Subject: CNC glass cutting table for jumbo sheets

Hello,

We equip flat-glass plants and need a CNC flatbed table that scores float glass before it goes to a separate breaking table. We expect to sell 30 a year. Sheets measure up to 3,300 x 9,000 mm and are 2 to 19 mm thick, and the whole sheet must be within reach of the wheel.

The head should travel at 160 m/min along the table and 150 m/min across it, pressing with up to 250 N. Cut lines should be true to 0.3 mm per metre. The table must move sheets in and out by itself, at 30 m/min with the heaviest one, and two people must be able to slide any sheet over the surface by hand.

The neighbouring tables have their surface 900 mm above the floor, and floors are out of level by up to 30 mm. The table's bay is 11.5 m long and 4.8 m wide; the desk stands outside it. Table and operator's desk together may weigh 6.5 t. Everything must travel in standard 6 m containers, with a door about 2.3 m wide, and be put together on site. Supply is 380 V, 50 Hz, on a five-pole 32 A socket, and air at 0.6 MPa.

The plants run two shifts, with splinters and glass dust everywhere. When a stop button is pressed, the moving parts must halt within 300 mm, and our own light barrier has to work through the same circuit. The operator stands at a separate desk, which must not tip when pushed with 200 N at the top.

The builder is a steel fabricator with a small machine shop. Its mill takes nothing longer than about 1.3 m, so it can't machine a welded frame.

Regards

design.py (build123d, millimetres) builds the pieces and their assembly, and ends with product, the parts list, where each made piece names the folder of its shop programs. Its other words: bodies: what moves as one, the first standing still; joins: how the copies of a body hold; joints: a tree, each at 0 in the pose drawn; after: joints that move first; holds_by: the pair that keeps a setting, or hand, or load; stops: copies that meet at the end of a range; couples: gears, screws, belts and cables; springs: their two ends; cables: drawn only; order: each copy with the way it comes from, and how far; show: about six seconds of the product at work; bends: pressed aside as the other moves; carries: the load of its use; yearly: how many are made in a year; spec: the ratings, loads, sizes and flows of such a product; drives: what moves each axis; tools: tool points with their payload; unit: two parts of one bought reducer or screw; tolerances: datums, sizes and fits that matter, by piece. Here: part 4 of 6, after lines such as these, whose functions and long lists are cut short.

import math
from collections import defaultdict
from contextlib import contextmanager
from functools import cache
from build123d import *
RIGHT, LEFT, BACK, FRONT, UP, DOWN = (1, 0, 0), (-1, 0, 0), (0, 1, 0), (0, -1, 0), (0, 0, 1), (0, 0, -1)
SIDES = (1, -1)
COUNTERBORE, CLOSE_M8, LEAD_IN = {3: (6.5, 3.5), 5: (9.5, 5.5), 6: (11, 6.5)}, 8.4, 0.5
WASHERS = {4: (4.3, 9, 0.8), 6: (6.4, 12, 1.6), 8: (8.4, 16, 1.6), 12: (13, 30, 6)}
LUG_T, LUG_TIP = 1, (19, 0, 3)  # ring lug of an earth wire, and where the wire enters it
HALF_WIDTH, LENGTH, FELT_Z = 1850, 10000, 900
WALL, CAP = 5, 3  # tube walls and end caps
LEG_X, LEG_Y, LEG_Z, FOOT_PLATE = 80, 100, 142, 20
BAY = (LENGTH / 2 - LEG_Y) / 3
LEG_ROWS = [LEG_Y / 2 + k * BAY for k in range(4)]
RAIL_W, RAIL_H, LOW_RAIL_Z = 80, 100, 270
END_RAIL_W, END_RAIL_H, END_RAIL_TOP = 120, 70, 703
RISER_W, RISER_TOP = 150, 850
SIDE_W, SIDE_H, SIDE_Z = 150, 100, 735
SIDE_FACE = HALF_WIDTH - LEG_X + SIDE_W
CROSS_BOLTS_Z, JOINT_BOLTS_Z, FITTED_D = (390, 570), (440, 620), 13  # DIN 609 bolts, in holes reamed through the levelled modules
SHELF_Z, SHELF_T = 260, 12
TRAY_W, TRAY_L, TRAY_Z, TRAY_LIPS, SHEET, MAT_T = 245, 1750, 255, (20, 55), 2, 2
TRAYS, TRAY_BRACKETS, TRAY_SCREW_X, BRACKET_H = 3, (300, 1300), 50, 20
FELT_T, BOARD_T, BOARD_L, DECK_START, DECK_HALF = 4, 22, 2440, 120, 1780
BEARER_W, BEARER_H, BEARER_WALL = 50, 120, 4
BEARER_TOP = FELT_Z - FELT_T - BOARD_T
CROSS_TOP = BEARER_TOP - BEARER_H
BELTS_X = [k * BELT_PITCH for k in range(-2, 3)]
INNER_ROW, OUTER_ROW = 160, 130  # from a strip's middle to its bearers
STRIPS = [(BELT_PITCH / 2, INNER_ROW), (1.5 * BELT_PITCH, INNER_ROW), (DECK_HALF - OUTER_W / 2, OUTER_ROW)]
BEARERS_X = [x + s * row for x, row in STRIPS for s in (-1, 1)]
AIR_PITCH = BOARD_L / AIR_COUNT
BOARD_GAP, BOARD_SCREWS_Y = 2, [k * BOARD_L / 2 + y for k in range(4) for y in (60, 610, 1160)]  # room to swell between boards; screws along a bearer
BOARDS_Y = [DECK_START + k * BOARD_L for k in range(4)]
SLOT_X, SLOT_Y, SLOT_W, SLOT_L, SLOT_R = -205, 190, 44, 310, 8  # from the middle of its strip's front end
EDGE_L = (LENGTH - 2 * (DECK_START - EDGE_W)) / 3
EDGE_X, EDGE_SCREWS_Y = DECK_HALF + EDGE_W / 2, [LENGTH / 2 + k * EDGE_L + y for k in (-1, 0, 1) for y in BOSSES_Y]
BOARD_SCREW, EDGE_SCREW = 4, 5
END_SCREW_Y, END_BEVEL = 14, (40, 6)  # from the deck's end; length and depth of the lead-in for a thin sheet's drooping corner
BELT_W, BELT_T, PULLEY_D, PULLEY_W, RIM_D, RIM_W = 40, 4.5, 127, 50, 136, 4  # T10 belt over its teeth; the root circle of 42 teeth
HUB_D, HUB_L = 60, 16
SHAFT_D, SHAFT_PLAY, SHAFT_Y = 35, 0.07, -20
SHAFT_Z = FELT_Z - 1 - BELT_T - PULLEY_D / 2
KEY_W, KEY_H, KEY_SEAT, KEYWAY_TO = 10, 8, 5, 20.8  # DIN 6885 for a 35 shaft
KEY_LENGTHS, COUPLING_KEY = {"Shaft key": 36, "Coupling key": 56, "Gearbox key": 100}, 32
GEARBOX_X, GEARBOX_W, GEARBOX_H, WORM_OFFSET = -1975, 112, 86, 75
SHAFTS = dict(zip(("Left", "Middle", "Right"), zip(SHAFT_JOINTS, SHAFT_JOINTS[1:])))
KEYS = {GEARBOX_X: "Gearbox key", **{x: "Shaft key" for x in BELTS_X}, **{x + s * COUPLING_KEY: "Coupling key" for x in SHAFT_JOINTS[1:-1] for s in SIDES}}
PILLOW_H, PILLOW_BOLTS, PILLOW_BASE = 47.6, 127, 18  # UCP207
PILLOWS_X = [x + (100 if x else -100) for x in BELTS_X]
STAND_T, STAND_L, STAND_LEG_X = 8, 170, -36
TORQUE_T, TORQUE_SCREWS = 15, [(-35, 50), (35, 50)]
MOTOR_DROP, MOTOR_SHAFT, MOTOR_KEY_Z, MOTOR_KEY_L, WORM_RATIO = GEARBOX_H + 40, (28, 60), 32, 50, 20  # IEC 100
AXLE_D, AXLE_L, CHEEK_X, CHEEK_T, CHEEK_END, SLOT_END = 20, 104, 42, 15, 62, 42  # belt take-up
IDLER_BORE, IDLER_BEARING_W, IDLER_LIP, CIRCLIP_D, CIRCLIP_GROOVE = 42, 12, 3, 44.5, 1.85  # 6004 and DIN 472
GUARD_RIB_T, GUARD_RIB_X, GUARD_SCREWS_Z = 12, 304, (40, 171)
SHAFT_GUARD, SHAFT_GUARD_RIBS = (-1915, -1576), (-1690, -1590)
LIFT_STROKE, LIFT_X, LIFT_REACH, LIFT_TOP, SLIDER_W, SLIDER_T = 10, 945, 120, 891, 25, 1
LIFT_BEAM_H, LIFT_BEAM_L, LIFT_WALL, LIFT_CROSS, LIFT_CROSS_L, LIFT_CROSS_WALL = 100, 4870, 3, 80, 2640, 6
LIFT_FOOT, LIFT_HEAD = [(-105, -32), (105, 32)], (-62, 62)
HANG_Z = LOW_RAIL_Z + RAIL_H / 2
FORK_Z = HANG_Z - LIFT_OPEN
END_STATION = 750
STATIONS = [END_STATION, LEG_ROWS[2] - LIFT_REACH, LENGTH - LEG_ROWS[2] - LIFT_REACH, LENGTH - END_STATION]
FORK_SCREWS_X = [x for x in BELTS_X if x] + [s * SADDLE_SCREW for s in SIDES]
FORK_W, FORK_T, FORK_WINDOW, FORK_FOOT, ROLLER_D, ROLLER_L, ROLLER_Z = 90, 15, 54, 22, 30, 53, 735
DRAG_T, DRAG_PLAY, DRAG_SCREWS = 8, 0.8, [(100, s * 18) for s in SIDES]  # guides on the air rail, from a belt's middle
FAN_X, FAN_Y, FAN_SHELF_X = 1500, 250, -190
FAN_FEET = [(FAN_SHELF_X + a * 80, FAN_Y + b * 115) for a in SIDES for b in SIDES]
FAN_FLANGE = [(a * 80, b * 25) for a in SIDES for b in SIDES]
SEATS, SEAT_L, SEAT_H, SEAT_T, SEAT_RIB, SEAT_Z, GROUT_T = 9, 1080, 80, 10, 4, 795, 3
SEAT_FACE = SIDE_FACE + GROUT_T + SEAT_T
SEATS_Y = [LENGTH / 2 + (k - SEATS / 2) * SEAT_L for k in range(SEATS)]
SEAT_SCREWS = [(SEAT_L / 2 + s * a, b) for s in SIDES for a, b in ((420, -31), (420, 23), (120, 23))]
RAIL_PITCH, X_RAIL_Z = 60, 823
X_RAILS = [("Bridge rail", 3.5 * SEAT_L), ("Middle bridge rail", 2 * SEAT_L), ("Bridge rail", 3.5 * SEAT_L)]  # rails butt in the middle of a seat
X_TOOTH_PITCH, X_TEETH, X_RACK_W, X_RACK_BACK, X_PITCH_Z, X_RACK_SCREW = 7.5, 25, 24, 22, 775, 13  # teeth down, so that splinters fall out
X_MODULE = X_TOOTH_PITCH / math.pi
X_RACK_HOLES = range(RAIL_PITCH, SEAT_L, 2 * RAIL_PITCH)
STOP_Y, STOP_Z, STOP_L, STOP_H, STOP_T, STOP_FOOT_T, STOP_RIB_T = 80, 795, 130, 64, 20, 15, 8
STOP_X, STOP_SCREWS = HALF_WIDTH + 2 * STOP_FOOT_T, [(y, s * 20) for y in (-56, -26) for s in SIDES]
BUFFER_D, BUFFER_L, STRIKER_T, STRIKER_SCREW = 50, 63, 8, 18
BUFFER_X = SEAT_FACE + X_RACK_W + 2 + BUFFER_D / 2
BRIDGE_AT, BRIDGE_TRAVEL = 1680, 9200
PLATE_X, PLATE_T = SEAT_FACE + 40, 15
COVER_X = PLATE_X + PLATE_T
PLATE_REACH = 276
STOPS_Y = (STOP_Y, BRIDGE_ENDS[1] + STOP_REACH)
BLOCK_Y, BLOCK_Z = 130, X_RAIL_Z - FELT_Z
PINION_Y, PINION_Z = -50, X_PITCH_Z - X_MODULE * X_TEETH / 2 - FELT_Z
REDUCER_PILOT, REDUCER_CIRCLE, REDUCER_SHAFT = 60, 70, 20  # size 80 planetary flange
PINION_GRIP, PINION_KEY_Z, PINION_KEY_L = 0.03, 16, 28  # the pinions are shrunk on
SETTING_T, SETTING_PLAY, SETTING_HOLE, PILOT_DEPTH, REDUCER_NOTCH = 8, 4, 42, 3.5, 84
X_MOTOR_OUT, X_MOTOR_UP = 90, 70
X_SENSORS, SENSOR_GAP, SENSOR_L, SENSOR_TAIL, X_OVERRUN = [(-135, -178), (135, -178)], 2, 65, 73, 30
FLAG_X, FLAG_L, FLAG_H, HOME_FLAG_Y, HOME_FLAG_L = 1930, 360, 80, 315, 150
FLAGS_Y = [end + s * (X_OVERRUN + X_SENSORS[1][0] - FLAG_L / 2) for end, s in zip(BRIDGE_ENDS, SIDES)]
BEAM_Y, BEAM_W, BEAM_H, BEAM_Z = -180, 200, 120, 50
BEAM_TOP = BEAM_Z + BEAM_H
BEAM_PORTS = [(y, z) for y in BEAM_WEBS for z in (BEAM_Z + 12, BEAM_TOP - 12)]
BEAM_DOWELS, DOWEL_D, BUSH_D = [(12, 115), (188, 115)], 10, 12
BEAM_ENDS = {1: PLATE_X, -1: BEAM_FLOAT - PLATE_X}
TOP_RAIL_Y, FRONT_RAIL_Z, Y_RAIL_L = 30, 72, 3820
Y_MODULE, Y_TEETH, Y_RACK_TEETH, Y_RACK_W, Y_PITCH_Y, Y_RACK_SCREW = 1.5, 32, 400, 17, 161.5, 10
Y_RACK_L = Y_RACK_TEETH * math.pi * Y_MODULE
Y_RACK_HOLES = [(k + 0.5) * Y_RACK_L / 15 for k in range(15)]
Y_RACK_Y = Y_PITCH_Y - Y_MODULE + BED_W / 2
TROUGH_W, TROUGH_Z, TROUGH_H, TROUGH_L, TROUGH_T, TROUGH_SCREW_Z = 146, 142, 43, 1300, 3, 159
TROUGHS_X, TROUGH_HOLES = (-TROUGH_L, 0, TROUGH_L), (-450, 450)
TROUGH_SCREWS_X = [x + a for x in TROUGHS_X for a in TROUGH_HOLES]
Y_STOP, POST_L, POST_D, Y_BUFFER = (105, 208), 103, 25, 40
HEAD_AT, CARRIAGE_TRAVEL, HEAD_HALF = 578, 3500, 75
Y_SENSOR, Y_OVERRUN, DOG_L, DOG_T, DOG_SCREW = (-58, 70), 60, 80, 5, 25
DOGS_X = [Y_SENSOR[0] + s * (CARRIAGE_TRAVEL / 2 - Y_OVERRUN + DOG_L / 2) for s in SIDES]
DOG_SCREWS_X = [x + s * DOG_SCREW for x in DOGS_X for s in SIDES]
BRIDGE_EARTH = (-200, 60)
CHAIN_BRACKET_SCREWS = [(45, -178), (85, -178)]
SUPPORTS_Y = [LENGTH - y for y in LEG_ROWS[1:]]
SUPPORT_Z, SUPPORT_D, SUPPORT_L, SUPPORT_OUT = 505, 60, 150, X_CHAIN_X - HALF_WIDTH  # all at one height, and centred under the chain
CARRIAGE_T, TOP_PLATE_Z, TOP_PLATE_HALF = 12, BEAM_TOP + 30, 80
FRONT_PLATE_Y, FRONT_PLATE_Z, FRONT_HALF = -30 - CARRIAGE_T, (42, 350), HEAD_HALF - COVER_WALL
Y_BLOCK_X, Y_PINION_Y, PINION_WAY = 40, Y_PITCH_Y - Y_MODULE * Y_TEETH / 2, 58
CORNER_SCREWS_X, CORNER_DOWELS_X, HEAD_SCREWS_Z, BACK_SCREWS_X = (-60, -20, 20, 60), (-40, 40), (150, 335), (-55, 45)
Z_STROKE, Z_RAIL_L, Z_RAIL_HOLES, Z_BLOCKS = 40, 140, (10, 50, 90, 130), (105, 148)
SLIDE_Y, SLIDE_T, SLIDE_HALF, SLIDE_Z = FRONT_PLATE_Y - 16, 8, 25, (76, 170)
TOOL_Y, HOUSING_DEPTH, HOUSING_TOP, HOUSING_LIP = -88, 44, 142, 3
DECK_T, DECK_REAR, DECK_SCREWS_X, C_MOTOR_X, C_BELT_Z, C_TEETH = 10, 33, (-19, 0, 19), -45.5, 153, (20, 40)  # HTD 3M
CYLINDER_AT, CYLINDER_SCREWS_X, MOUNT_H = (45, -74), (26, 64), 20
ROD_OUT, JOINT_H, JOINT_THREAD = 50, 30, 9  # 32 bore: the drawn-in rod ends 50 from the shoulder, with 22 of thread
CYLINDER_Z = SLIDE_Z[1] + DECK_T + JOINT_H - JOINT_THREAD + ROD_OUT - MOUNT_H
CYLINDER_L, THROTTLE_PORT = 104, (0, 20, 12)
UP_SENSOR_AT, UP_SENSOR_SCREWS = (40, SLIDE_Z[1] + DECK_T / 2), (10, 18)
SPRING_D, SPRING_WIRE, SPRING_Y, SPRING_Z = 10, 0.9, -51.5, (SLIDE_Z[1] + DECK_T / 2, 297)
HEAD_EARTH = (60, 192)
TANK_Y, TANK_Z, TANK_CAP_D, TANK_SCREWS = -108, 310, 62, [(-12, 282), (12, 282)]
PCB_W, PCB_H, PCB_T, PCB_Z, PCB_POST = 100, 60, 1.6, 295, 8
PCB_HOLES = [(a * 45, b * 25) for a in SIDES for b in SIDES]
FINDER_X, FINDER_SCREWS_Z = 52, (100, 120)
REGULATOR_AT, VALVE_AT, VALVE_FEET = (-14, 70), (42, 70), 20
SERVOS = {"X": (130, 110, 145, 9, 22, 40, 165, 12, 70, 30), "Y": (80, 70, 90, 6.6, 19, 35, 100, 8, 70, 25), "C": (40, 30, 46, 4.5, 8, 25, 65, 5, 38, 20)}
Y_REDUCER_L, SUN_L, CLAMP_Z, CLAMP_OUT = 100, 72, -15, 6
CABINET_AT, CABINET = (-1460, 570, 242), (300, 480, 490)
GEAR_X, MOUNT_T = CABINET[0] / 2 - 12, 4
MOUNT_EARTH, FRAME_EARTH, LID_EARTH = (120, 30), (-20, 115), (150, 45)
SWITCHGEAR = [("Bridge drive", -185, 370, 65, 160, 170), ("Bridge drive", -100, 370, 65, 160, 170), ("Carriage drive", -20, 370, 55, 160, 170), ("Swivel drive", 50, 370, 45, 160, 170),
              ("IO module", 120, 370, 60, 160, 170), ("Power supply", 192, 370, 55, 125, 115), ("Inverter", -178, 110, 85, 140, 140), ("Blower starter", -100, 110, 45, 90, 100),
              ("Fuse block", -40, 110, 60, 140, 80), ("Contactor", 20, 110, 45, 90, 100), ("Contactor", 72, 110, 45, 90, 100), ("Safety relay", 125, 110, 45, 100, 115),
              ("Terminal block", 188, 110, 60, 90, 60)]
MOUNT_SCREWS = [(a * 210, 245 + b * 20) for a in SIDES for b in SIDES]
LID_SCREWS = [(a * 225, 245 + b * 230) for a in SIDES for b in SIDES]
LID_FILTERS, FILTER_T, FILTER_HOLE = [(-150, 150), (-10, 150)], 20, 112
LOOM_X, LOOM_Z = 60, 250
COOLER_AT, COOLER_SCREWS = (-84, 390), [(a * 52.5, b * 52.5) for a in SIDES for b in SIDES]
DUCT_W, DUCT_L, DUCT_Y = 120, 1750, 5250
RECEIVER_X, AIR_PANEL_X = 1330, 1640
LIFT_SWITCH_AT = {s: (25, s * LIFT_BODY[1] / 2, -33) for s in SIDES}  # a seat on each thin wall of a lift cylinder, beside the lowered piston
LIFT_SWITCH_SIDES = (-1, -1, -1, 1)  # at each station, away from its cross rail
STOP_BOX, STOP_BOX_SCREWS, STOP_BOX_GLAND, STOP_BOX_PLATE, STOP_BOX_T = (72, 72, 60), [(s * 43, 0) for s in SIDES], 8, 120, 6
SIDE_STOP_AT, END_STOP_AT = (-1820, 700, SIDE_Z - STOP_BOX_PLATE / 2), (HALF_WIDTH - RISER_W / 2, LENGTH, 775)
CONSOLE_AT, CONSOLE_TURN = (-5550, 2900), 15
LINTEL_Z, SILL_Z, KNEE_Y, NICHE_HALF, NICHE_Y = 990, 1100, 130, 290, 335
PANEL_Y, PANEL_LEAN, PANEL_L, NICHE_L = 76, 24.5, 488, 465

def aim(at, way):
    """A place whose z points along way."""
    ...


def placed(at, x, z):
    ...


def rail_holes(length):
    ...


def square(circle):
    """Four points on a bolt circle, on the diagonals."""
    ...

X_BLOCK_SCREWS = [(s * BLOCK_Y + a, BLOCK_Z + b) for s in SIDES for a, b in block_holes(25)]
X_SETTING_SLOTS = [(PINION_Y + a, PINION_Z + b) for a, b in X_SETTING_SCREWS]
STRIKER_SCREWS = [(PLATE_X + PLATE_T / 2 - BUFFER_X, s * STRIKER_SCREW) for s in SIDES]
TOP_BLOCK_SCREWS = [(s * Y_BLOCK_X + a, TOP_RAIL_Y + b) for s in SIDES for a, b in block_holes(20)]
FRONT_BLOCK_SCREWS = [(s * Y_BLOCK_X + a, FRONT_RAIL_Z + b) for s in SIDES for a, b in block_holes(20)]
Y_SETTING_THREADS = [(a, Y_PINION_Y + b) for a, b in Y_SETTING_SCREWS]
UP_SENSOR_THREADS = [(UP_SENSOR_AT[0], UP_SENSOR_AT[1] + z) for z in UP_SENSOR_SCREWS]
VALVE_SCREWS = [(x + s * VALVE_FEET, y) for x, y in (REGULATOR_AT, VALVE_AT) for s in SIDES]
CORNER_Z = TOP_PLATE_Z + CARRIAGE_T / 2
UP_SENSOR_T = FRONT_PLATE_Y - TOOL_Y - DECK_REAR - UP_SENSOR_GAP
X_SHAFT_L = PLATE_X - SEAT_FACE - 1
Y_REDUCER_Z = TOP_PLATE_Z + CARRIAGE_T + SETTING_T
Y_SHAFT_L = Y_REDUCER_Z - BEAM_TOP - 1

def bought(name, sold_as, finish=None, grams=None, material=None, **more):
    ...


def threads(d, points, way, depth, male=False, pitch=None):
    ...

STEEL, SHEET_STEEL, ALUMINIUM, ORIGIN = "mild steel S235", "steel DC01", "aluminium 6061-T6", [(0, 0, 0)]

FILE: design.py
bought("Monitor", "industrial monitor 24 V 30 W with tilted VESA 100 bracket", "#232a2a plastic", 6000, threads=threads(4, [(a * 50, 0, b * 50) for a in SIDES for b in SIDES], FRONT, 10))
bought("Touch panel", "touch panel 24 V 7 W", "#aebccb plastic", 800, threads=threads(4, [(s * 90, 0, 0) for s in SIDES], UP, 10))
bought("Keyboard", "USB keyboard", "white plastic", 550)
bought("Mouse", "USB mouse", "white plastic", 90)
for name, sold_as, finish in (("Green button", "push button 22 mm 24 V", "#14694a plastic"), ("Red button", "push button 22 mm 24 V, break contact", "#b01c2c plastic"), ("Jog button", "flush push button 22 mm 24 V", "black plastic"),
                              ("Stop button", "emergency stop button 22 mm, two break contacts", "#d2281e plastic"), ("Isolator", "main switch 380 V 40 A", "#b01c2c plastic")):
    bought(name, sold_as, finish, 150 if name == "Isolator" else 50, threads=threads(22, ORIGIN, DOWN, 14, True, 1))
bought("Button nut", "ring nut M22x1", "black plastic", 3, "PA6", threads=threads(22, ORIGIN, UP, 6, pitch=1))
bought("Stop collar", "emergency stop legend disc 90", "yellow plastic", 7, "PVC")
bought("Mains plug", "IEC 60309 plug 380 V 32 A, 3P+N+E", "#b01c2c plastic", 230)
bought("Console terminals", "covered terminal strip 400 long with 6 A circuit breaker", "grey plastic", 700)


# ---------------------------------------------------------------- places, bodies, joins and order of assembly
# Set screws, the spindle's nut and all screws on moving links, blowers and conveyor go in with medium thread locker.

PLACES, BODIES, JOINS, ORDER = defaultdict(list), defaultdict(list, frame=[]), [], [[]]
BRIDGE = Pos(0, BRIDGE_AT, FELT_Z)
BEAM = BRIDGE * Pos(0, BEAM_Y, 0)
HEAD = BEAM * Pos(HEAD_AT, 0, 0)
BOX, CONSOLE = Pos(*CABINET_AT), Pos(*CONSOLE_AT) * Rot(0, 0, CONSOLE_TURN)
PANEL = CONSOLE * Pos(0, PANEL_Y, SILL_Z + SHEET + SHEET * math.sin(math.radians(PANEL_LEAN))) * Rot(90 - PANEL_LEAN, 0, 0)
SCREW_STANDARDS = {"Cap screw": "ISO4762", "Button screw": "ISO7380", "Countersunk screw": "ISO10642", "Hex bolt": "ISO4017", "Set screw": "ISO4026"}


def point(place, *p):
    return tuple((place * Pos(*p)).position)


def heading(place, way):
    return tuple(round(v, 6) for v in (place * Pos(*way)).position - place.position)


def copy(name, place, body="frame"):
    PLACES[name].append(place)
    BODIES[body].append(f"{name}-{len(PLACES[name])}")
    return BODIES[body][-1]


def put(copies, way, travel):
    ORDER[-1].append({"put": copies, "from": list(way), "travel": travel} if ORDER[-1] else {"put": copies})


def fit(name, place, way=UP, travel=300, body="frame", **joins):
    """One copy in a step of its own; weld=[...], glue=[...] and so on name what it is joined to."""
    new = copy(name, place, body)
    put([new], way, travel)
    JOINS.extend([new, other, how] for how, others in joins.items() for other in others)
    return new


def fit_all(name, places, way=UP, travel=300, body="frame", **joins):
    """Several copies in one step, each joined to its own partner."""
    new = [copy(name, place, body) for place in places]
    put(new, way, travel)
    JOINS.extend([a, b, how] for how, others in joins.items() for a, b in zip(new, others * len(new)))
    return new


def screws(kind, d, length, points, way, body="frame", at=Pos(), travel=None):
    """Heads bear at the points and face along way."""
    bought(name := f"{kind} M{d}x{length}", f"{SCREW_STANDARDS[kind]} M{d}x{length}")
    return fit_all(name, [at * aim(p, way) for p in points], heading(at, way), travel or length + 3, body)


def washered_screws(length, points, way, body="frame", at=Pos(), travel=30):
    """M8; the washers lie at the points."""
    fit_all("Slot washer", [at * aim(p, way) for p in points], heading(at, way), travel, body)
    screws("Cap screw", 8, length, [Vector(p) + Vector(way) * WASHERS[8][2] for p in points], way, body, at, travel + length)


def pour(name, place, between, body="frame"):
    ORDER[-1].append({"put": [new := copy(name, place, body)], "in_place": "poured"})
    JOINS.extend([new, other, "glue"] for other in between)


def by_way_of(*moves):
    """Leads the last step further out, round what stands in its way."""
    step = ORDER[-1][-1]
    step["path"] = [tuple(Vector(step.pop("from")) * step.pop("travel")), *map(tuple, moves)]


@contextmanager
def group(name, way, travel):
    ORDER.append([])
    yield
    steps = ORDER.pop()
    ORDER[-1].append({"group": name, "steps": steps})
    put(["@" + name], way, travel)


EARTHS = {}


def earth_stud(name, place, length, body="frame", travel=30):
    """A lug under a screw of its own, on a face that is left bare."""
    EARTHS[name] = body, place
    with group(f"{name} earth", heading(place, UP), travel):
        fit("Earth lug", place, body=body)
        screws("Cap screw", 6, length, [(0, 0, LUG_T)], UP, body, place)


def nearest(ending, spot):
    found = {f"{name}-{k}": place.position for name, places in PLACES.items() if name.endswith(ending) for k, place in enumerate(places, 1)}
    return min(found, key=lambda name: (found[name] - spot).length)


BLOWERS = [Pos(FAN_X, y + RAIL_W / 2, SHELF_Z) for y in (LEG_ROWS[2], LENGTH - LEG_ROWS[2])]
RECEIVER = Pos(RECEIVER_X + FAN_SHELF_X, LEG_ROWS[3] - RAIL_W / 2, SHELF_Z) * Rot(0, 0, 180)
AIR_PANEL = placed((AIR_PANEL_X, LEG_ROWS[3] - RAIL_W / 2, 510), RIGHT, FRONT)
MOTOR = Pos(GEARBOX_X, SHAFT_Y - WORM_OFFSET, SHAFT_Z - MOTOR_DROP)
SLOT = (STRIPS[1][0] + SLOT_X, BOARDS_Y[0] + SLOT_Y - 20, BEARER_TOP - 40)  # a 9000 sheet that stops within 50 of this sensor is in reach from edge to edge
STOP_BOXES = [placed(SIDE_STOP_AT, FRONT, LEFT)] + [placed((s * END_STOP_AT[0], *END_STOP_AT[1:]), LEFT, BACK) for s in (-1, 1)]
LIFT_SENSORS = [Pos(-LIFT_X, y, HANG_Z) * placed(LIFT_SWITCH_AT[s], (-s, 0, 0), (0, s, 0)) for y, s in zip(STATIONS, LIFT_SWITCH_SIDES)]


def on_side(s, x, y, z):
    """Faces outward, with its x along the table."""
    return placed((s * x, y, z), BACK, (s, 0, 0))


def weld_module(s, rear):
    """A quarter of the frame, MIG welded: s is the side."""
    y, out, outward = (lambda v: LENGTH - v) if rear else (lambda v: v), BACK if rear else FRONT, (s, 0, 0)
    inward = FRONT if rear else BACK
    at = lambda a, b, c: Pos(s * a, y(b), c)
    turn, hand = Rot(0, 0, 180 * rear), "Right" if (s > 0) != rear else "Left"
    lines, middle, legs, low, high = (LEG_X / 2, HALF_WIDTH - LEG_X / 2), HALF_WIDTH / 2, [], [], []
    end = fit("End rail", at((HALF_WIDTH - CAP) / 2, END_RAIL_W / 2, END_RAIL_TOP - END_RAIL_H / 2))
    fit("End rail cap", at(HALF_WIDTH - CAP, END_RAIL_W / 2, END_RAIL_TOP - END_RAIL_H / 2) * placed((0, 0, 0), BACK, outward), outward, weld=[end])
    for row, (kinds, where) in enumerate(zip((("End leg", "Corner leg"), ("Inner leg", "Side leg"), ("Inner leg", "Side leg"), (f"{hand} joint leg", "Side joint leg")), LEG_ROWS)):
        if row:
            rails = fit_all("Long rail", [at(x, where - BAY / 2, LOW_RAIL_Z) for x in lines], inward, weld=legs[-1])
        if row == 1:
            low.append(fit("Cross rail", at(middle, LEG_Y + RAIL_W / 2, LOW_RAIL_Z), DOWN, weld=rails))
            station = fit("Cross rail", at(middle, END_STATION + LIFT_REACH, LOW_RAIL_Z), DOWN, weld=rails)
            high.append(fit("Cross rail", at(middle, END_RAIL_W + RAIL_W / 2, CROSS_TOP - RAIL_H / 2), weld=[end]))
        legs.append([fit(kind, at(x, where, LEG_Z) * (turn if k else Rot(0, 0, 90 - 90 * s)), inward if row else DOWN, weld=[rails[k] if row else end]) for k, (kind, x) in enumerate(zip(kinds, lines))])
        if row:
            fit("Leg cap", at(lines[0], where, CROSS_TOP - CAP), weld=legs[-1][:1])
            low.append(fit("Cross rail", at(middle, where, LOW_RAIL_Z), inward, weld=legs[-1]))
            kind = "Cross rail" if row != 2 else "Blower rail" if s > 0 else "Air rail"
            high.append(fit(kind, at(middle, where, CROSS_TOP - RAIL_H / 2) * Rot(0, 0, 90 - 90 * s), inward, weld=legs[-1]))
        else:
            fit("Cross rail", at(middle, where, LEG_Z + RAIL_W / 2) * Rot(90, 0, 0), out, weld=legs[-1])
    fit_all("Foot plate", [at(x, where, LEG_Z - FOOT_PLATE) for where in LEG_ROWS for x in lines], DOWN, weld=sum(legs, []))
    riser = fit("Riser", at(HALF_WIDTH - RISER_W / 2, END_RAIL_W / 2, END_RAIL_TOP), weld=[end])
    fit("Riser cap", at(HALF_WIDTH - RISER_W / 2, END_RAIL_W / 2, RISER_TOP - CAP), weld=[riser])
    side = fit(f"{hand} side rail", at(SIDE_FACE - SIDE_W / 2, (LENGTH / 2 + END_RAIL_W) / 2, SIDE_Z + SIDE_H / 2) * turn, weld=[riser] + [pair[1] for pair in legs[1:]])
    fit("Side rail cap", at((HALF_WIDTH + SIDE_FACE) / 2, END_RAIL_W, SIDE_Z + SIDE_H / 2) * placed((0, 0, 0), outward, out), outward, weld=[side])
    fit("Stop plate", on_side(s, HALF_WIDTH, STOPS_Y[rear], STOP_Z), outward, weld=[riser])
    if s < 0:
        fit("Limit flag", Pos(-FLAG_X, FLAGS_Y[rear], SIDE_Z) * Rot(0, 0, 180), outward, weld=[side])
    if rear:
        fit("Stop box plate", STOP_BOXES[1 + (s > 0)], out, weld=[riser])
    fit_all("Cylinder shelf", [at(LIFT_X, END_STATION, HANG_Z) * turn, Pos(s * LIFT_X, STATIONS[1 + rear], HANG_Z)], UP, 200, weld=[station, low[2]])
    if s > 0:
        fit("Blower shelf", BLOWERS[rear], DOWN, weld=[low[2]])
    if s > 0 and not rear:
        fit("Home flag", Pos(FLAG_X, HOME_FLAG_Y, SIDE_Z), outward, weld=[side])
        fit("Blower shelf", RECEIVER, DOWN, weld=[low[3]])
        fit("Air panel", AIR_PANEL, FRONT, weld=[low[3], high[3]])
        along = [k * TRAY_L + b for k in range(TRAYS) for b in TRAY_BRACKETS]
        first = len(PLACES["Long rail"]) - 4
        fit_all("Tray bracket", [Pos(HALF_WIDTH, b, TRAY_Z) for b in along], outward, weld=[f"Long rail-{first + 2 * int((b - LEG_Y / 2) // BAY)}" for b in along])
    if s > 0 and rear:
        fit_all("Roller boss", [on_side(s, HALF_WIDTH, b, SUPPORT_Z) for b in SUPPORTS_Y], outward, weld=[pair[1] for pair in legs[1:]])
    if s < 0 and not rear:
        fit("Stop box plate", STOP_BOXES[0], outward, weld=[side])
        fit("Cabinet shelf", BOX, DOWN, weld=[f"Long rail-{len(PLACES['Long rail']) - 4}"])
        for k in range(2):
            fit("Cable duct", Pos(CABINET_AT[0] + LOOM_X, LEG_ROWS[2] + (k - 0.5) * (DUCT_L + 4), LOW_RAIL_Z + RAIL_H / 2), UP, 100, weld=low[k + 1:k + 3])
    if rear:
        fit("Cable duct", Pos(s * middle, DUCT_Y, LOW_RAIL_Z + RAIL_H / 2) * Rot(0, 0, 90), UP, 100, weld=rails)
    bearers = fit_all("Deck bearer", [at(x, DECK_START, CROSS_TOP + BEARER_H / 2) * turn for x in BEARERS_X])
    JOINS.extend([bearer, rail, "weld"] for bearer in bearers for rail in high)
    fit(f"{hand} fascia", at(0, DECK_START, BEARER_TOP) * turn, out, weld=bearers)
    ribs = [x + k * GUARD_RIB_X for x in BELTS_X for k in SIDES] + list(SHAFT_GUARD_RIBS) * (not rear)
    closes = lambda x: abs(x) == BELTS_X[-1] + GUARD_RIB_X and (rear or s > 0)
    for kind, shut in (("Guard rib", False), ("Guard end", True)):
        if seats := [placed((x, y(0), END_RAIL_TOP), out, RIGHT if rear else LEFT) for x in ribs if s * x > 0 and closes(x) == shut]:
            fit_all(kind, seats, out, weld=[end])
    if rear:
        cheeks = [x + k * CHEEK_X for x in BELTS_X for k in SIDES]
        fit_all("Idler cheek", [placed((x, LENGTH - SHAFT_Y, SHAFT_Z), BACK, RIGHT) for x in cheeks if s * x > 0], out, weld=[end])
    else:
        fit_all("Bearing stand", [Pos(x, SHAFT_Y, SHAFT_Z - PILLOW_H) for x in PILLOWS_X if s * x > 0], out, weld=[end])
        if s > 0:
            fit("Sensor shelf", Pos(BEARERS_X[2] - BEARER_W / 2, *SLOT[1:]), weld=[bearers[2]])
        else:
            fit("Torque plate", Pos(GEARBOX_X, 0, SHAFT_Z - GEARBOX_H), outward, weld=[riser])


def build_cabinet():
    """Goes into its module from below, after painting, while that still lies on trestles."""
    with group("cabinet", FRONT, 125):
        fit("Cabinet", BOX)
        fit("Mounting plate", BOX * placed((GEAR_X, 0, 0), BACK, RIGHT), LEFT, 350)
        screws("Cap screw", 6, 10, [(GEAR_X, *p) for p in MOUNT_SCREWS], LEFT, at=BOX)
        earth_stud("mounting plate", BOX * placed((GEAR_X, *MOUNT_EARTH), BACK, LEFT), 6, travel=350)
        for name, y, z, *_ in SWITCHGEAR:
            fit(name, BOX * placed((GEAR_X, y, z), FRONT, LEFT), LEFT, 350)
        screws("Cap screw", 4, 8, [(GEAR_X - 3, y, z + s * (h / 2 + 7)) for _, y, z, _, h, _ in SWITCHGEAR for s in SIDES], LEFT, at=BOX)
        cooler = BOX * placed((COOLER_AT[0], CABINET[1] / 2 - SHEET, COOLER_AT[1]), RIGHT, FRONT)
        fit("Cabinet fan", cooler, FRONT, 12)
        by_way_of((-250, 0, 0))
        fit_filter(cooler * placed((0, 0, -SHEET), LEFT, DOWN))
    by_way_of((900, 0, 0), (0, 0, -800))
    earth_stud("frame", BOX * placed((*FRAME_EARTH, SHEET), BACK, UP), 12, travel=110)
    by_way_of((-600, 0, 0))
    screws("Cap screw", 8, 12, [(-70, s * 100, SHEET) for s in SIDES], UP, at=BOX, travel=110)
    by_way_of((-600, 0, 0))
    rim = -CABINET[0] / 2
    with group("cabinet lid", LEFT, 100):
        fit("Cabinet lid", BOX * Pos(rim, 0, 0))
        for p in LID_FILTERS:
            fit_filter(inlet := BOX * placed((rim - SHEET, *p), FRONT, LEFT))
            fit_all("Chain nut", [inlet * aim((*q, -SHEET), DOWN) for q in COOLER_SCREWS], RIGHT, 20)
        EARTHS["lid"] = "frame", (stud := BOX * placed((rim, *LID_EARTH), BACK, RIGHT))
        fit("Earth lug", stud, RIGHT, 20)
        fit("Earth nut", stud * Pos(0, 0, LUG_T), RIGHT, 20)
    screws("Button screw", 4, 8, [(rim - SHEET, *p) for p in LID_SCREWS], LEFT, at=BOX)


def fit_filter(place):
    fit("Cabinet filter", place, heading(place, UP), 30)
    screws("Button screw", 4, 30, [(*p, FILTER_T) for p in COOLER_SCREWS], UP, at=place)


def build_frame():
    for rear in (False, True):
        for s in SIDES:
            with group(f"{'rear' if rear else 'front'} {'right' if s > 0 else 'left'} module", (s, 0, 0) if s < 0 and not rear else BACK, 600):
                weld_module(s, rear)
                if s < 0 and not rear:
                    build_cabinet()
    rows = LEG_ROWS + [LENGTH - y for y in LEG_ROWS]
    lines = [s * x for s in SIDES for x in (LEG_X / 2, HALF_WIDTH - LEG_X / 2)]
    fit_all("Levelling foot", [Pos(x, y, 0) for x in lines for y in rows], DOWN, 60)
    for way, seams in ((Vector(RIGHT), [Vector(0, y, z) for y in rows for z in CROSS_BOLTS_Z]), (Vector(FRONT), [Vector(x, LENGTH / 2, z) for x in lines for z in JOINT_BOLTS_Z])):
        fit_all("Fitted bolt", [aim(p + way * WALL, way) for p in seams], way, 150)
        fit_all("Frame nut", [aim(p - way * WALL, -way) for p in seams], -way, 150)
        for out in (way, -way):
            mouths = [p + out * (LEG_X if way.X else LEG_Y) for p in seams]
            fit_all("Hole plug", [aim(p, out) for p in mouths], out, 40, press=[nearest(" leg", p) for p in mouths])
    for k in range(TRAYS):
        tray = fit("Chain tray", Pos(HALF_WIDTH, k * TRAY_L, TRAY_Z), RIGHT)
        fit("Tray mat", Pos(HALF_WIDTH, k * TRAY_L, TRAY_Z + SHEET), UP, 100, glue=[tray])
    screws("Button screw", 6, 12, [(HALF_WIDTH + TRAY_SCREW_X, k * TRAY_L + y, TRAY_Z + SHEET) for k in range(TRAYS) for y in TRAY_BRACKETS], UP)


def build_guides():
    for s, side in zip(SIDES, ("right", "left")):
        out = (s, 0, 0)
        along = lambda start, length, x, z, up=1: placed((s * x, start + length * (s * up < 0), z), (0, s * up, 0), out)
        seats = [along(y, SEAT_L, SEAT_FACE - SEAT_T, SEAT_Z) for y in SEATS_Y]
        for y, place in zip(SEATS_Y, seats):
            seat = fit("Rail seat", place, out)
            screws("Cap screw", 6, 12, [(*p, SEAT_T - COUNTERBORE[6][1]) for p in SEAT_SCREWS], UP, at=place)
            pour("Seat grout", place, [seat, *sorted({nearest("side rail", Vector(s * SIDE_FACE, end, SEAT_Z)) for end in (y, y + SEAT_L)})])
        start = SEATS_Y[0]
        for name, length in X_RAILS:
            fit(name, rail := along(start, length, SEAT_FACE, X_RAIL_Z), out)
            screws("Cap screw", 6, 22, [(x, 0, 13) for x in rail_holes(length)], UP, at=rail)
            start += length
        for y in SEATS_Y:
            fit("Bridge rack", along(y, SEAT_L, SEAT_FACE, X_PITCH_Z, -1), out)
        screws("Cap screw", 6, 25, [(s * (SEAT_FACE + X_RACK_W - 7), y + a, X_PITCH_Z + X_RACK_SCREW) for y in SEATS_Y for a in X_RACK_HOLES], out)
        for y in (-BLOCK_Y, BLOCK_Y):
            fit("Bridge block", along(BRIDGE_AT + y, 0, SEAT_FACE, X_RAIL_Z), BACK, LENGTH - BRIDGE_AT + 400, "bridge")
        for end, y, inward in zip(("front", "rear"), STOPS_Y, SIDES):
            foot, arm = on_side(s, STOP_X - STOP_FOOT_T, y, STOP_Z), Pos(s * STOP_X, y, STOP_Z)
            with group(f"{end} {side} end stop", out, 200):
                welded = [fit("Stop foot", foot)]
                welded.append(fit("End stop", arm * placed((0, 0, 0), out, (0, -s, 0)), out, weld=welded))
                fit("Stop rib", arm * placed((0, -STOP_T / 2, 0), out, (0, 0, s)), FRONT, weld=welded)
                fit("Bridge buffer", aim((s * BUFFER_X, y + inward * STOP_T / 2, STOP_Z), (0, inward, 0)), (0, inward, 0), 30)
            screws("Cap screw", 10, 25, [(*p, STOP_FOOT_T) for p in STOP_SCREWS], UP, at=foot)

def build_belt_lift():
    on = "belt lift"
    for k, y in enumerate(STATIONS, 1):
        with group(f"lift station {k}", DOWN, RAIL_H + 2):
            fit("Lift cross beam", Pos(0, y, FORK_Z - LIFT_CROSS / 2), body=on)
            for s in SIDES:
                put([copy("Lift cylinder", Pos(s * LIFT_X, y, HANG_Z)), copy("Lift piston", Pos(s * LIFT_X, y, HANG_Z), on)], UP, 150)
            screws("Cap screw", 12, 25, [(s * LIFT_X + a, y, FORK_Z - LIFT_CROSS_WALL) for s in SIDES for a in LIFT_HEAD], DOWN, on, travel=120)
            fit("Lift sensor", LIFT_SENSORS[k - 1], heading(LIFT_SENSORS[k - 1], UP), 30)
            screws("Cap screw", 3, 12, [(0, 0, 6)], UP, at=LIFT_SENSORS[k - 1])
        by_way_of((-2 * HALF_WIDTH, 0, 0))
    screws("Cap screw", 12, 30, [(s * LIFT_X + a, y + b, HANG_Z + SHELF_T) for y in STATIONS for s in SIDES for a, b in LIFT_FOOT], UP)
    for k, x in enumerate(BELTS_X, 1):
        with group(f"lift beam {k}", UP, 800):
            middle = Pos(x, LENGTH / 2, LIFT_TOP - LIFT_BEAM_H / 2)
            front = fit("Lift beam", middle, body=on)
            rear = fit("Lift beam", middle * Rot(0, 0, 180), BACK, body=on, weld=[front])
            fit_all("Lift fork" if x else "Middle fork", [placed((x, y, FORK_Z), RIGHT, FRONT) for y in STATIONS], DOWN, body=on, weld=[front, front, rear, rear])
            fit("Slider strip", Pos(x, LENGTH / 2, LIFT_TOP), UP, 100, on, glue=[front, rear])  # by the adhesive that it is sold with
            fit_all("Return roller", [aim((x - ROLLER_L / 2, y, ROLLER_Z), RIGHT) for y in STATIONS], FRONT, 60, on)
            screws("Cap screw", 8, 90, [(x + FORK_W / 2, y, ROLLER_Z) for y in STATIONS], RIGHT, on)
    screws("Cap screw", 6, 30, [(x, y, FORK_Z + FORK_FOOT) for x in FORK_SCREWS_X for y in STATIONS], UP, on, travel=250)
    by_way_of((0, -60, 0), (2 * HALF_WIDTH, 0, 0))
    top = CROSS_TOP + DRAG_T
    fit_all("Drag guide", [placed((s * x, LEG_ROWS[2], top - DRAG_T * (s > 0)), (s, 0, 0), (0, 0, s)) for s in SIDES for x in BELTS_X[2:]])
    seats = [(s * (x + a), LEG_ROWS[2] + b) for s in SIDES for x in BELTS_X[2:] for a, b in DRAG_SCREWS]
    washered_screws(16, [(*p, top) for p in seats], UP, travel=200)
    # The rear air rails carry no guides: screws with thread sealant shut their holes against the cushion air
    screws("Cap screw", 8, 12, [(x, LENGTH - y, CROSS_TOP) for x, y in seats], UP, travel=200)


def build_services():
    across = 2 * HALF_WIDTH
    for place in BLOWERS:
        fit("Blower", place, BACK, 500)
        screws("Cap screw", 8, 20, [(*p, 10) for p in FAN_FEET], UP, at=place, travel=105)
        by_way_of((-across, 0, 0))
        for s in SIDES:
            screws("Cap screw", 5, 14, [(a, 8, CROSS_TOP - RAIL_H / 2 - SHELF_Z + b) for a, b in FAN_FLANGE if s * a > 0], BACK, at=place, travel=30)
            by_way_of((s * across, 0, 0))
    for name, y in (("Air unit", 90), ("Lift valve", -90)):
        fit(name, AIR_PANEL * Pos(0, y, WALL), FRONT)
        screws("Cap screw", 5, 8, [(s * 45, y, WALL + 3) for s in SIDES], UP, at=AIR_PANEL)
    fit("Air receiver", RECEIVER, FRONT, 500)
    screws("Cap screw", 8, 20, [(*p, 10) for p in FAN_FEET], UP, at=RECEIVER, travel=105)
    by_way_of((across, 0, 0))
    fit("Sheet sensor", Pos(*SLOT))
    fit("Fine nut", Pos(*SLOT) * aim((0, 0, -CAP), DOWN), DOWN, 50)
    for place in STOP_BOXES:
        fit("Stop box", place * Pos(0, 0, STOP_BOX_T), heading(place, UP), 200)
        screws("Cap screw", 5, 8, [(*p, STOP_BOX_T + 3) for p in STOP_BOX_SCREWS], UP, at=place)
        fit("Stop button", place * Pos(0, 0, STOP_BOX_T + STOP_BOX[2]), heading(place, UP), 100)


def build_conveyor():
    on_shaft = lambda x: placed((x, SHAFT_Y, SHAFT_Z), UP, RIGHT)
    keyed = lambda x, shaft: fit(KEYS[x], Pos(x, SHAFT_Y, SHAFT_Z + SHAFT_D / 2 - KEY_SEAT), UP, 100, "drive shaft", press=[shaft])
    grub = lambda d, length, xs: screws("Set screw", d, length, [(x, SHAFT_Y - SHAFT_D / 2 - length, SHAFT_Z) for x in xs], FRONT, "drive shaft")

    def thread_on(shaft, start, end):
        for x in sorted(x for x in BELTS_X + PILLOWS_X if start < x < end):
            if x in BELTS_X:
                keyed(x, shaft)
                fit("Drive pulley", on_shaft(x), RIGHT, end - x + 50, "drive shaft")
                grub(8, 12, [x + (PULLEY_W + HUB_L) / 2])
            else:
                put([copy("Pillow block", Pos(x, SHAFT_Y, SHAFT_Z)), copy("Pillow ring", on_shaft(x), "drive shaft")], RIGHT, end - x + 50)
                grub(6, 6, [x + 20])

    with group("drive shaft", FRONT, 300):
        for which, (start, end) in SHAFTS.items():
            with group(f"{which.lower()} shaft", RIGHT, 100):
                shaft = fit(f"{which} shaft", Pos((start + end) / 2, SHAFT_Y, SHAFT_Z), body="drive shaft")
                keyed(min(x for x in KEYS if x > start), shaft)
            if which != "Left":
                grub(8, 12, [start + s * COUPLING_KEY for s in SIDES])
            thread_on(shaft, start, end)
            if which != "Right":
                keyed(end - COUPLING_KEY, shaft)
                fit("Coupling", on_shaft(end), RIGHT, 100, "drive shaft")
    bolts, sole = [(x, SHAFT_Y + s * PILLOW_BOLTS / 2) for x in PILLOWS_X for s in SIDES], SHAFT_Z - PILLOW_H
    fit_all("Pillow washer", [Pos(*p, sole + PILLOW_BASE) for p in bolts], UP, 150)
    screws("Cap screw", 12, 45, [(*p, sole + PILLOW_BASE + WASHERS[12][2]) for p in bolts], UP)
    fit_all("Frame nut", [aim((*p, sole - STAND_T), DOWN) for p in bolts], DOWN, 30)
    by_way_of((0, -300, 0))
    gearbox = Pos(GEARBOX_X, SHAFT_Y, SHAFT_Z)
    put([copy("Worm gearbox", gearbox), copy("Worm wheel", on_shaft(GEARBOX_X), "drive shaft"), copy("Worm", MOTOR, "conveyor rotor")], LEFT, 300)
    grub(6, 6, [GEARBOX_X + 65])
    screws("Cap screw", 10, 30, [(x, y - SHAFT_Y, -GEARBOX_H - TORQUE_T) for x, y in TORQUE_SCREWS], DOWN, at=gearbox)
    with group("conveyor motor", DOWN, 100):
        put([copy("Conveyor motor", MOTOR), rotor := copy("Conveyor rotor", MOTOR, "conveyor rotor")], UP, 0)
        fit("Motor key", MOTOR * placed((MOTOR_SHAFT[0] / 2 - 4, 0, MOTOR_KEY_Z), UP, RIGHT), RIGHT, 20, "conveyor rotor", press=[rotor])
    for s in SIDES:
        screws("Hex bolt", 10, 25, [(*p, -12) for p in square(165) if s * p[0] > 0], DOWN, at=MOTOR)
        by_way_of((s * 60, 0, 0), (0, -400, 0))
    for k, x in enumerate(BELTS_X, 1):
        axis, body = placed((x, LENGTH - SHAFT_Y, SHAFT_Z), BACK, RIGHT), f"idler {k}"
        with group(body, BACK, 200):
            idler = fit("Idler", axis, body=body)
            rings = [[copy("Idler bearing outer", axis * Pos(0, 0, z), body), copy("Idler bearing inner", axis * Pos(0, 0, z))] for z in (-IDLER_BEARING_W, 0)]
            for pair in rings:
                put(pair, RIGHT, 60)
                JOINS.append([pair[0], idler, "press"])
            fit("Circlip", axis * Pos(0, 0, IDLER_BEARING_W), RIGHT, 40, body, snap=[idler])
            for s in SIDES:
                fit("Idler spacer", axis * aim((0, 0, s * IDLER_BEARING_W), (0, 0, s)), (s, 0, 0), 40)
        fit("Idler axle", axis, RIGHT, 130)
    jacks = [(x + s * CHEEK_X, LENGTH - SHAFT_Y, SHAFT_Z, s) for x in BELTS_X for s in SIDES]
    for side in SIDES:
        fit_all("Jack nut", [placed((x, y + SLOT_END, z), RIGHT, FRONT) for x, y, z, s in jacks if s == side], (side, 0, 0), 40)
    screws("Hex bolt", 8, 80, [(x, y + CHEEK_END, z) for x, y, z, _ in jacks], BACK)


def build_deck():
    strips = [(s * x, row, "Inner" if row == INNER_ROW else "Outer") for s in SIDES for x, row in STRIPS]
    for x, row, kind in strips:
        lengths = [(kind, y, BOARD_L) for y in BOARDS_Y]
        if x == STRIPS[1][0]:
            lengths[:1] = [("Slotted", DECK_START, BOARD_L / 2), ("Half", DECK_START + BOARD_L / 2, BOARD_L / 2)]
        # Each board is drawn down to a straightedge into elastic polyurethane glue, which also seals its air holes. The glue's thickness is left out
        bearers = lambda y: [nearest("Deck bearer", Vector(x + s * row, y + AIR_PITCH, BEARER_TOP)) for s in SIDES]
        boards = [fit(f"{name} board", Pos(x, y, BEARER_TOP), UP, 100, glue=bearers(y)) for name, y, _ in lengths]
        screws("Countersunk screw", BOARD_SCREW, 30, [(x + s * row, y + b, FELT_Z - FELT_T) for _, y, length in lengths for s in SIDES for b in BOARD_SCREWS_Y if b < length], UP)
        fit(f"{lengths[0][0]} felt", Pos(x, DECK_START, FELT_Z - FELT_T), UP, 100, glue=boards)
    for end in (Pos(0, DECK_START, FELT_Z), Pos(0, LENGTH - DECK_START, FELT_Z) * Rot(0, 0, 180)):
        put([copy(f"{kind} end strip", end * Pos(x, 0, 0)) for x, _, kind in strips], UP, 100)
        screws("Countersunk screw", BOARD_SCREW, 30, [(s * x, -END_SCREW_Y, 0) for s in SIDES for x in BEARERS_X], UP, at=end)
    fit_all("Edge spacer", [Pos(s * EDGE_X, y, SIDE_Z + SIDE_H) for s in SIDES for y in EDGE_SCREWS_Y])
    for k in (-1, 0, 1):
        fit_all("Side strip", [Pos(s * EDGE_X, LENGTH / 2 + k * EDGE_L, FELT_Z) for s in SIDES])
    screws("Countersunk screw", EDGE_SCREW, 70, [(s * EDGE_X, y, FELT_Z) for s in SIDES for y in EDGE_SCREWS_Y], UP)
    ORDER[-1].append({"put": [copy("Conveyor belt", placed((x, SHAFT_Y, SHAFT_Z), BACK, RIGHT)) for x in BELTS_X], "in_place": "threaded"})  # and hot-spliced


def fit_reducer(axis, face, shaft, hub, body, name):
    """On its setting plate, with the pinion shrunk on hot."""
    plate = face * Rot(180, 0, 0)
    fit(f"{axis} setting plate", plate, body=body)
    put([copy(f"{axis} reducer", face, body), output := copy(f"{axis} reducer output", shaft, f"{name} pinion"), copy(f"{axis} reducer input", hub, f"{name} rotor")], heading(face, UP), 100)
    screws("Countersunk screw", 6, 20, [(*p, SETTING_T) for p in square(REDUCER_CIRCLE)], UP, body, plate)
    fit("Pinion key", shaft * placed((6.5, 0, PINION_KEY_Z), UP, RIGHT), heading(shaft, RIGHT), 15, f"{name} pinion", press=[output])
    fit(f"{axis} pinion", shaft, heading(shaft, DOWN), 60, f"{name} pinion", press=[output])


def fit_servo(axis, motor, seat, body, rotor, screw):
    put([copy(f"{axis} servo", seat, body), shaft := copy(f"{axis} servo rotor", seat, rotor)], UP, 150)
    screws("Cap screw", *screw, [(*p, SERVOS[motor][7]) for p in square(SERVOS[motor][2])], UP, body, seat)
    return shaft


def clamp_hub(motor, seat, rotor, hub, body):
    screws("Cap screw", 5, 16, [(SERVOS[motor][4] / 2 + CLAMP_OUT, -CLAMP_OUT, CLAMP_Z)], FRONT, body, seat, 80)
    JOINS.append([hub, rotor, "clamp"])


X_SEATS = {s: BRIDGE * Pos(s * (PLATE_X + X_MOTOR_OUT), PINION_Y, PINION_Z + X_MOTOR_UP) for s in SIDES}
Y_SEAT = HEAD * Pos(0, Y_PINION_Y, Y_REDUCER_Z + Y_REDUCER_L)
X_HUBS, Y_HUB = {s: X_SEATS[s] * Rot(0, 0, 90 * s) for s in SIDES}, Y_SEAT * Rot(0, 0, 180)
C_SEAT = HEAD * Pos(C_MOTOR_X, TOOL_Y, SLIDE_Z[1] + DECK_T) * Rot(0, 0, 180)
CYLINDER = HEAD * Pos(*CYLINDER_AT, CYLINDER_Z + MOUNT_H)
PCB = HEAD * placed((0, FRONT_PLATE_Y + CARRIAGE_T + PCB_POST, PCB_Z), LEFT, BACK)


def build_bridge():
    on = "bridge"
    for s, side in zip(SIDES, ("right", "left")):
        out, inward = (s, 0, 0), (-s, 0, 0)
        with group(f"{side} end carriage", out, 300):
            plate = fit("End plate", BRIDGE * placed((PLATE_X if s > 0 else -COVER_X, 0, 0), BACK, RIGHT), body=on)
            fit_all("Dowel bush", [BEAM * aim((s * PLATE_X, *p), out) for p in BEAM_DOWELS], out, 30, on, press=[plate])
            for way in (FRONT, BACK):
                striker = BRIDGE * placed((s * BUFFER_X, way[1] * PLATE_REACH, STOP_Z - FELT_Z), out, way)
                fit("Striker", striker, way, 30, on)
                screws("Countersunk screw", 6, 20, [(*p, STRIKER_T) for p in STRIKER_SCREWS], UP, on, striker)
            for p in X_SENSORS[:1 + (s < 0)]:
                fit("Proximity switch", BRIDGE * aim((s * (FLAG_X + SENSOR_GAP), *p), out), out, 80, on)
                fit("Fine nut", BRIDGE * placed((s * COVER_X, *p), BACK, out), out, 60, on)
            earth_stud(f"{side} end plate", BRIDGE * placed((s * COVER_X, *BRIDGE_EARTH), BACK, out), 12, on)
            fit("Stop post", BEAM * aim((s * PLATE_X, *Y_STOP), inward), inward, 60, on)
            screws("Cap screw", 8, 30, [(s * COVER_X, *Y_STOP)], out, on, BEAM)
            fit("Carriage buffer", BEAM * aim((s * (PLATE_X - POST_L), *Y_STOP), inward), inward, 30, on)
        screws("Cap screw", 6, 22, [(s * COVER_X, *p) for p in X_BLOCK_SCREWS], out, on, BRIDGE)
        roll = (SEATS_Y[0] - BRIDGE_AT - PINION_Y) / (X_MODULE * X_TEETH / 2)
        shaft = BRIDGE * placed((s * (PLATE_X - X_SHAFT_L), PINION_Y, PINION_Z), (0, math.sin(roll), math.cos(roll)), out)
        with group(f"{side} reducer", DOWN, 100):
            fit_reducer("Bridge", BRIDGE * placed((s * PLATE_X, PINION_Y, PINION_Z), (0, s, 0), out), shaft, X_HUBS[s], on, side)
        by_way_of((s * 300, 0, 0))
        washered_screws(25, [(s * COVER_X, *p) for p in X_SETTING_SLOTS], out, on, BRIDGE)
    fit("Chain bracket", BRIDGE * Pos(PLATE_X, 0, 0), DOWN, 60, on)
    by_way_of((300, 0, 0))
    screws("Button screw", 6, 12, [(PLATE_X - CAP, *p) for p in CHAIN_BRACKET_SCREWS], LEFT, on, BRIDGE)
    with group("beam", FRONT, 400):
        beam = fit("Beam", BEAM, body=on)
        rails = [(UP, TOP_RAIL_Y, BEAM_TOP), (FRONT, 0, FRONT_RAIL_Z)]
        for way, y, z in rails:
            pour("Rail bed", BEAM * placed((-Y_RAIL_L / 2, y, z), RIGHT, way), [beam], on)
        pour("Rack bed", BEAM * placed((Y_RACK_L, Y_RACK_Y, BEAM_TOP), LEFT, UP), [beam], on)
        for way, y, z in rails:
            rail = BEAM * placed((-Y_RAIL_L / 2, y, z), RIGHT, way)
            fit("Carriage rail", rail, way, 60, on)
            screws("Cap screw", 5, 20, [(x, 0, 9) for x in rail_holes(Y_RAIL_L)], UP, on, rail)
            for s in (-1, 1):
                fit("Carriage block", HEAD * placed((s * Y_BLOCK_X, y, z), RIGHT, way), RIGHT, 1600, "carriage")
        for k in range(2):
            rack_at = BEAM * placed(((1 - k) * Y_RACK_L, Y_PITCH_Y, BEAM_TOP), LEFT, UP)
            fit("Carriage rack", rack_at, UP, 60, on)
            screws("Cap screw", 5, 25, [(x, -Y_RACK_SCREW, Y_RACK_W - 6) for x in Y_RACK_HOLES], UP, on, rack_at)
        fit_all("Limit dog", [BEAM * Pos(x, Y_SENSOR[1], BEAM_TOP) for x in DOGS_X], UP, 60, on)
        screws("Countersunk screw", 5, 12, [(x, Y_SENSOR[1], BEAM_TOP + DOG_T) for x in DOG_SCREWS_X], UP, on, BEAM)
    for s, side in zip(SIDES, ("right", "left")):
        fit_all("Beam dowel", [BEAM * aim((s * COVER_X, *p), (-s, 0, 0)) for p in BEAM_DOWELS], (s, 0, 0), 40, on, press=[beam])
        if s > 0:
            washered_screws(35, [(COVER_X, *p) for p in BEAM_PORTS], RIGHT, on, BEAM)
        else:
            fit_all("Shoulder screw", [BEAM * aim((BEAM_ENDS[s], *p), LEFT) for p in BEAM_PORTS], LEFT, 40, on)
        rotor = fit_servo("Bridge", "X", X_SEATS[s], on, f"{side} rotor", (8, 25))
        clamp_hub("X", X_HUBS[s], rotor, f"Bridge reducer input-{len(PLACES['Bridge servo'])}", f"{side} rotor")
    for x in TROUGHS_X:
        fit("Chain trough", BEAM * Pos(x, BEAM_W, TROUGH_Z), BACK, 300, on)
    screws("Button screw", 5, 8, [(x, BEAM_W + TROUGH_T, TROUGH_SCREW_Z) for x in TROUGH_SCREWS_X], BACK, on, BEAM)


def build_carriage():
    on, top = "carriage", TOP_PLATE_Z + CARRIAGE_T
    roll = -HEAD_AT / (Y_MODULE * Y_TEETH / 2)
    shaft = HEAD * placed((0, Y_PINION_Y, Y_REDUCER_Z - Y_SHAFT_L), (math.sin(roll), math.cos(roll), 0), UP)
    plate = fit("Top plate", HEAD * Pos(0, 0, TOP_PLATE_Z), body=on)
    screws("Cap screw", 5, 12, [(*p, top - COUNTERBORE[5][1]) for p in TOP_BLOCK_SCREWS], UP, on, HEAD)
    earth_stud("head", HEAD * placed((*HEAD_EARTH, top), LEFT, UP), 12, on)
    with group("carriage reducer", UP, 200):
        fit_reducer("Carriage", Y_HUB * Pos(0, 0, -Y_REDUCER_L), shaft, Y_HUB, on, on)
    washered_screws(20, [(*p, Y_REDUCER_Z) for p in Y_SETTING_THREADS], UP, on, HEAD)
    fit("Proximity switch", HEAD * Pos(*Y_SENSOR, BEAM_TOP + DOG_T + SENSOR_GAP), UP, 60, on)
    fit("Fine nut", HEAD * Pos(*Y_SENSOR, top), UP, 60, on)
    face = HEAD * placed((0, FRONT_PLATE_Y, 0), RIGHT, FRONT)
    fit("Front plate", face * Pos(0, 0, -CARRIAGE_T), FRONT, 100, on)
    fit_all("Carriage dowel", [face * Pos(x, CORNER_Z, -20) for x in CORNER_DOWELS_X], FRONT, 30, on, press=[plate])
    screws("Cap screw", 5, 18, [(x, CORNER_Z, -5.5) for x in CORNER_SCREWS_X], UP, on, face)
    screws("Cap screw", 5, 12, [(*p, -5.5) for p in FRONT_BLOCK_SCREWS], UP, on, face)
    clamp_hub("Y", Y_HUB, fit_servo("Carriage", "Y", Y_SEAT, on, "carriage rotor", (6, 20)), "Carriage reducer input-1", "carriage rotor")
    fit("Slide rail", face * placed((0, FRONT_PLATE_Z[0], 0), BACK, UP), FRONT, 50, on)
    screws("Cap screw", 3, 12, [(0, FRONT_PLATE_Z[0] + z, 5.5) for z in Z_RAIL_HOLES], UP, on, face)
    fit("Edge finder", face * Pos(FINDER_X, 0, 0), FRONT, 50, on)
    screws("Cap screw", 3, 25, [(FINDER_X, z, 20) for z in FINDER_SCREWS_Z], UP, on, face)
    build_slide(face)
    fit("Slide sensor", face * Pos(*UP_SENSOR_AT), RIGHT, 60, on)
    screws("Cap screw", 3, 20, [(*p, UP_SENSOR_T) for p in UP_SENSOR_THREADS], UP, on, face)
    fit("Floating joint", HEAD * Pos(*CYLINDER_AT, SLIDE_Z[1] + DECK_T), UP, 200, "slide")
    fit("Cylinder mount", HEAD * Pos(*CYLINDER_AT, CYLINDER_Z), FRONT, 100, on)
    screws("Cap screw", 5, 20, [(x, CYLINDER_Z + MOUNT_H / 2, -CARRIAGE_T) for x in CYLINDER_SCREWS_X], DOWN, on, face)
    fit("Rod nut", HEAD * Pos(*CYLINDER_AT, SLIDE_Z[1] + DECK_T + JOINT_H), RIGHT, 60, "slide")
    put([copy("Scoring cylinder", CYLINDER, on), copy("Scoring piston", CYLINDER, "slide")], UP, 200)
    fit("Landing throttle", CYLINDER * Pos(0, 0, CYLINDER_L), UP, 30, on)
    fit("Tank bracket", HEAD * Pos(0, FRONT_PLATE_Y, TANK_Z), FRONT, 100, on)
    screws("Cap screw", 4, 12, [(*p, CAP) for p in TANK_SCREWS], UP, on, face)
    fit("Oil tank", HEAD * Pos(0, TANK_Y, TANK_Z), UP, 100, on)
    fit("Oil valve", HEAD * Pos(0, TANK_Y, TANK_Z - CAP), DOWN, 14, on)
    fit_all("Board standoff", [PCB * Pos(*p, -PCB_POST) for p in PCB_HOLES], BACK, 20, on)
    fit("Head board", PCB, BACK, 30, on)
    screws("Cap screw", 3, 6, [(*p, PCB_T) for p in PCB_HOLES], UP, on, PCB)
    fit("Pressure regulator", HEAD * Pos(*REGULATOR_AT, top), UP, 300, on)
    fit("Scoring valve", HEAD * Pos(*VALVE_AT, top), UP, 300, on)
    screws("Cap screw", 4, 12, [(*p, top + 3) for p in VALVE_SCREWS], UP, on, HEAD)
    fit("Head back", HEAD * Pos(0, BEAM_W, 0), BACK, 200, on)
    screws("Cap screw", 5, 12, [(x, BEAM_W + CAP, CORNER_Z) for x in BACK_SCREWS_X], BACK, on, HEAD)


def spring_post(which, length, y, z, way, body):
    """A screw that stands proud of the face at y, locked against it by a nut."""
    with group(f"{which} spring post", way, 30):
        fit("Post nut", HEAD * placed((C_MOTOR_X, y, z), RIGHT, way), body=body)
        screws("Button screw", 4, length, [(C_MOTOR_X, SPRING_Y + 2.5 * way[1], z)], way, body, HEAD)
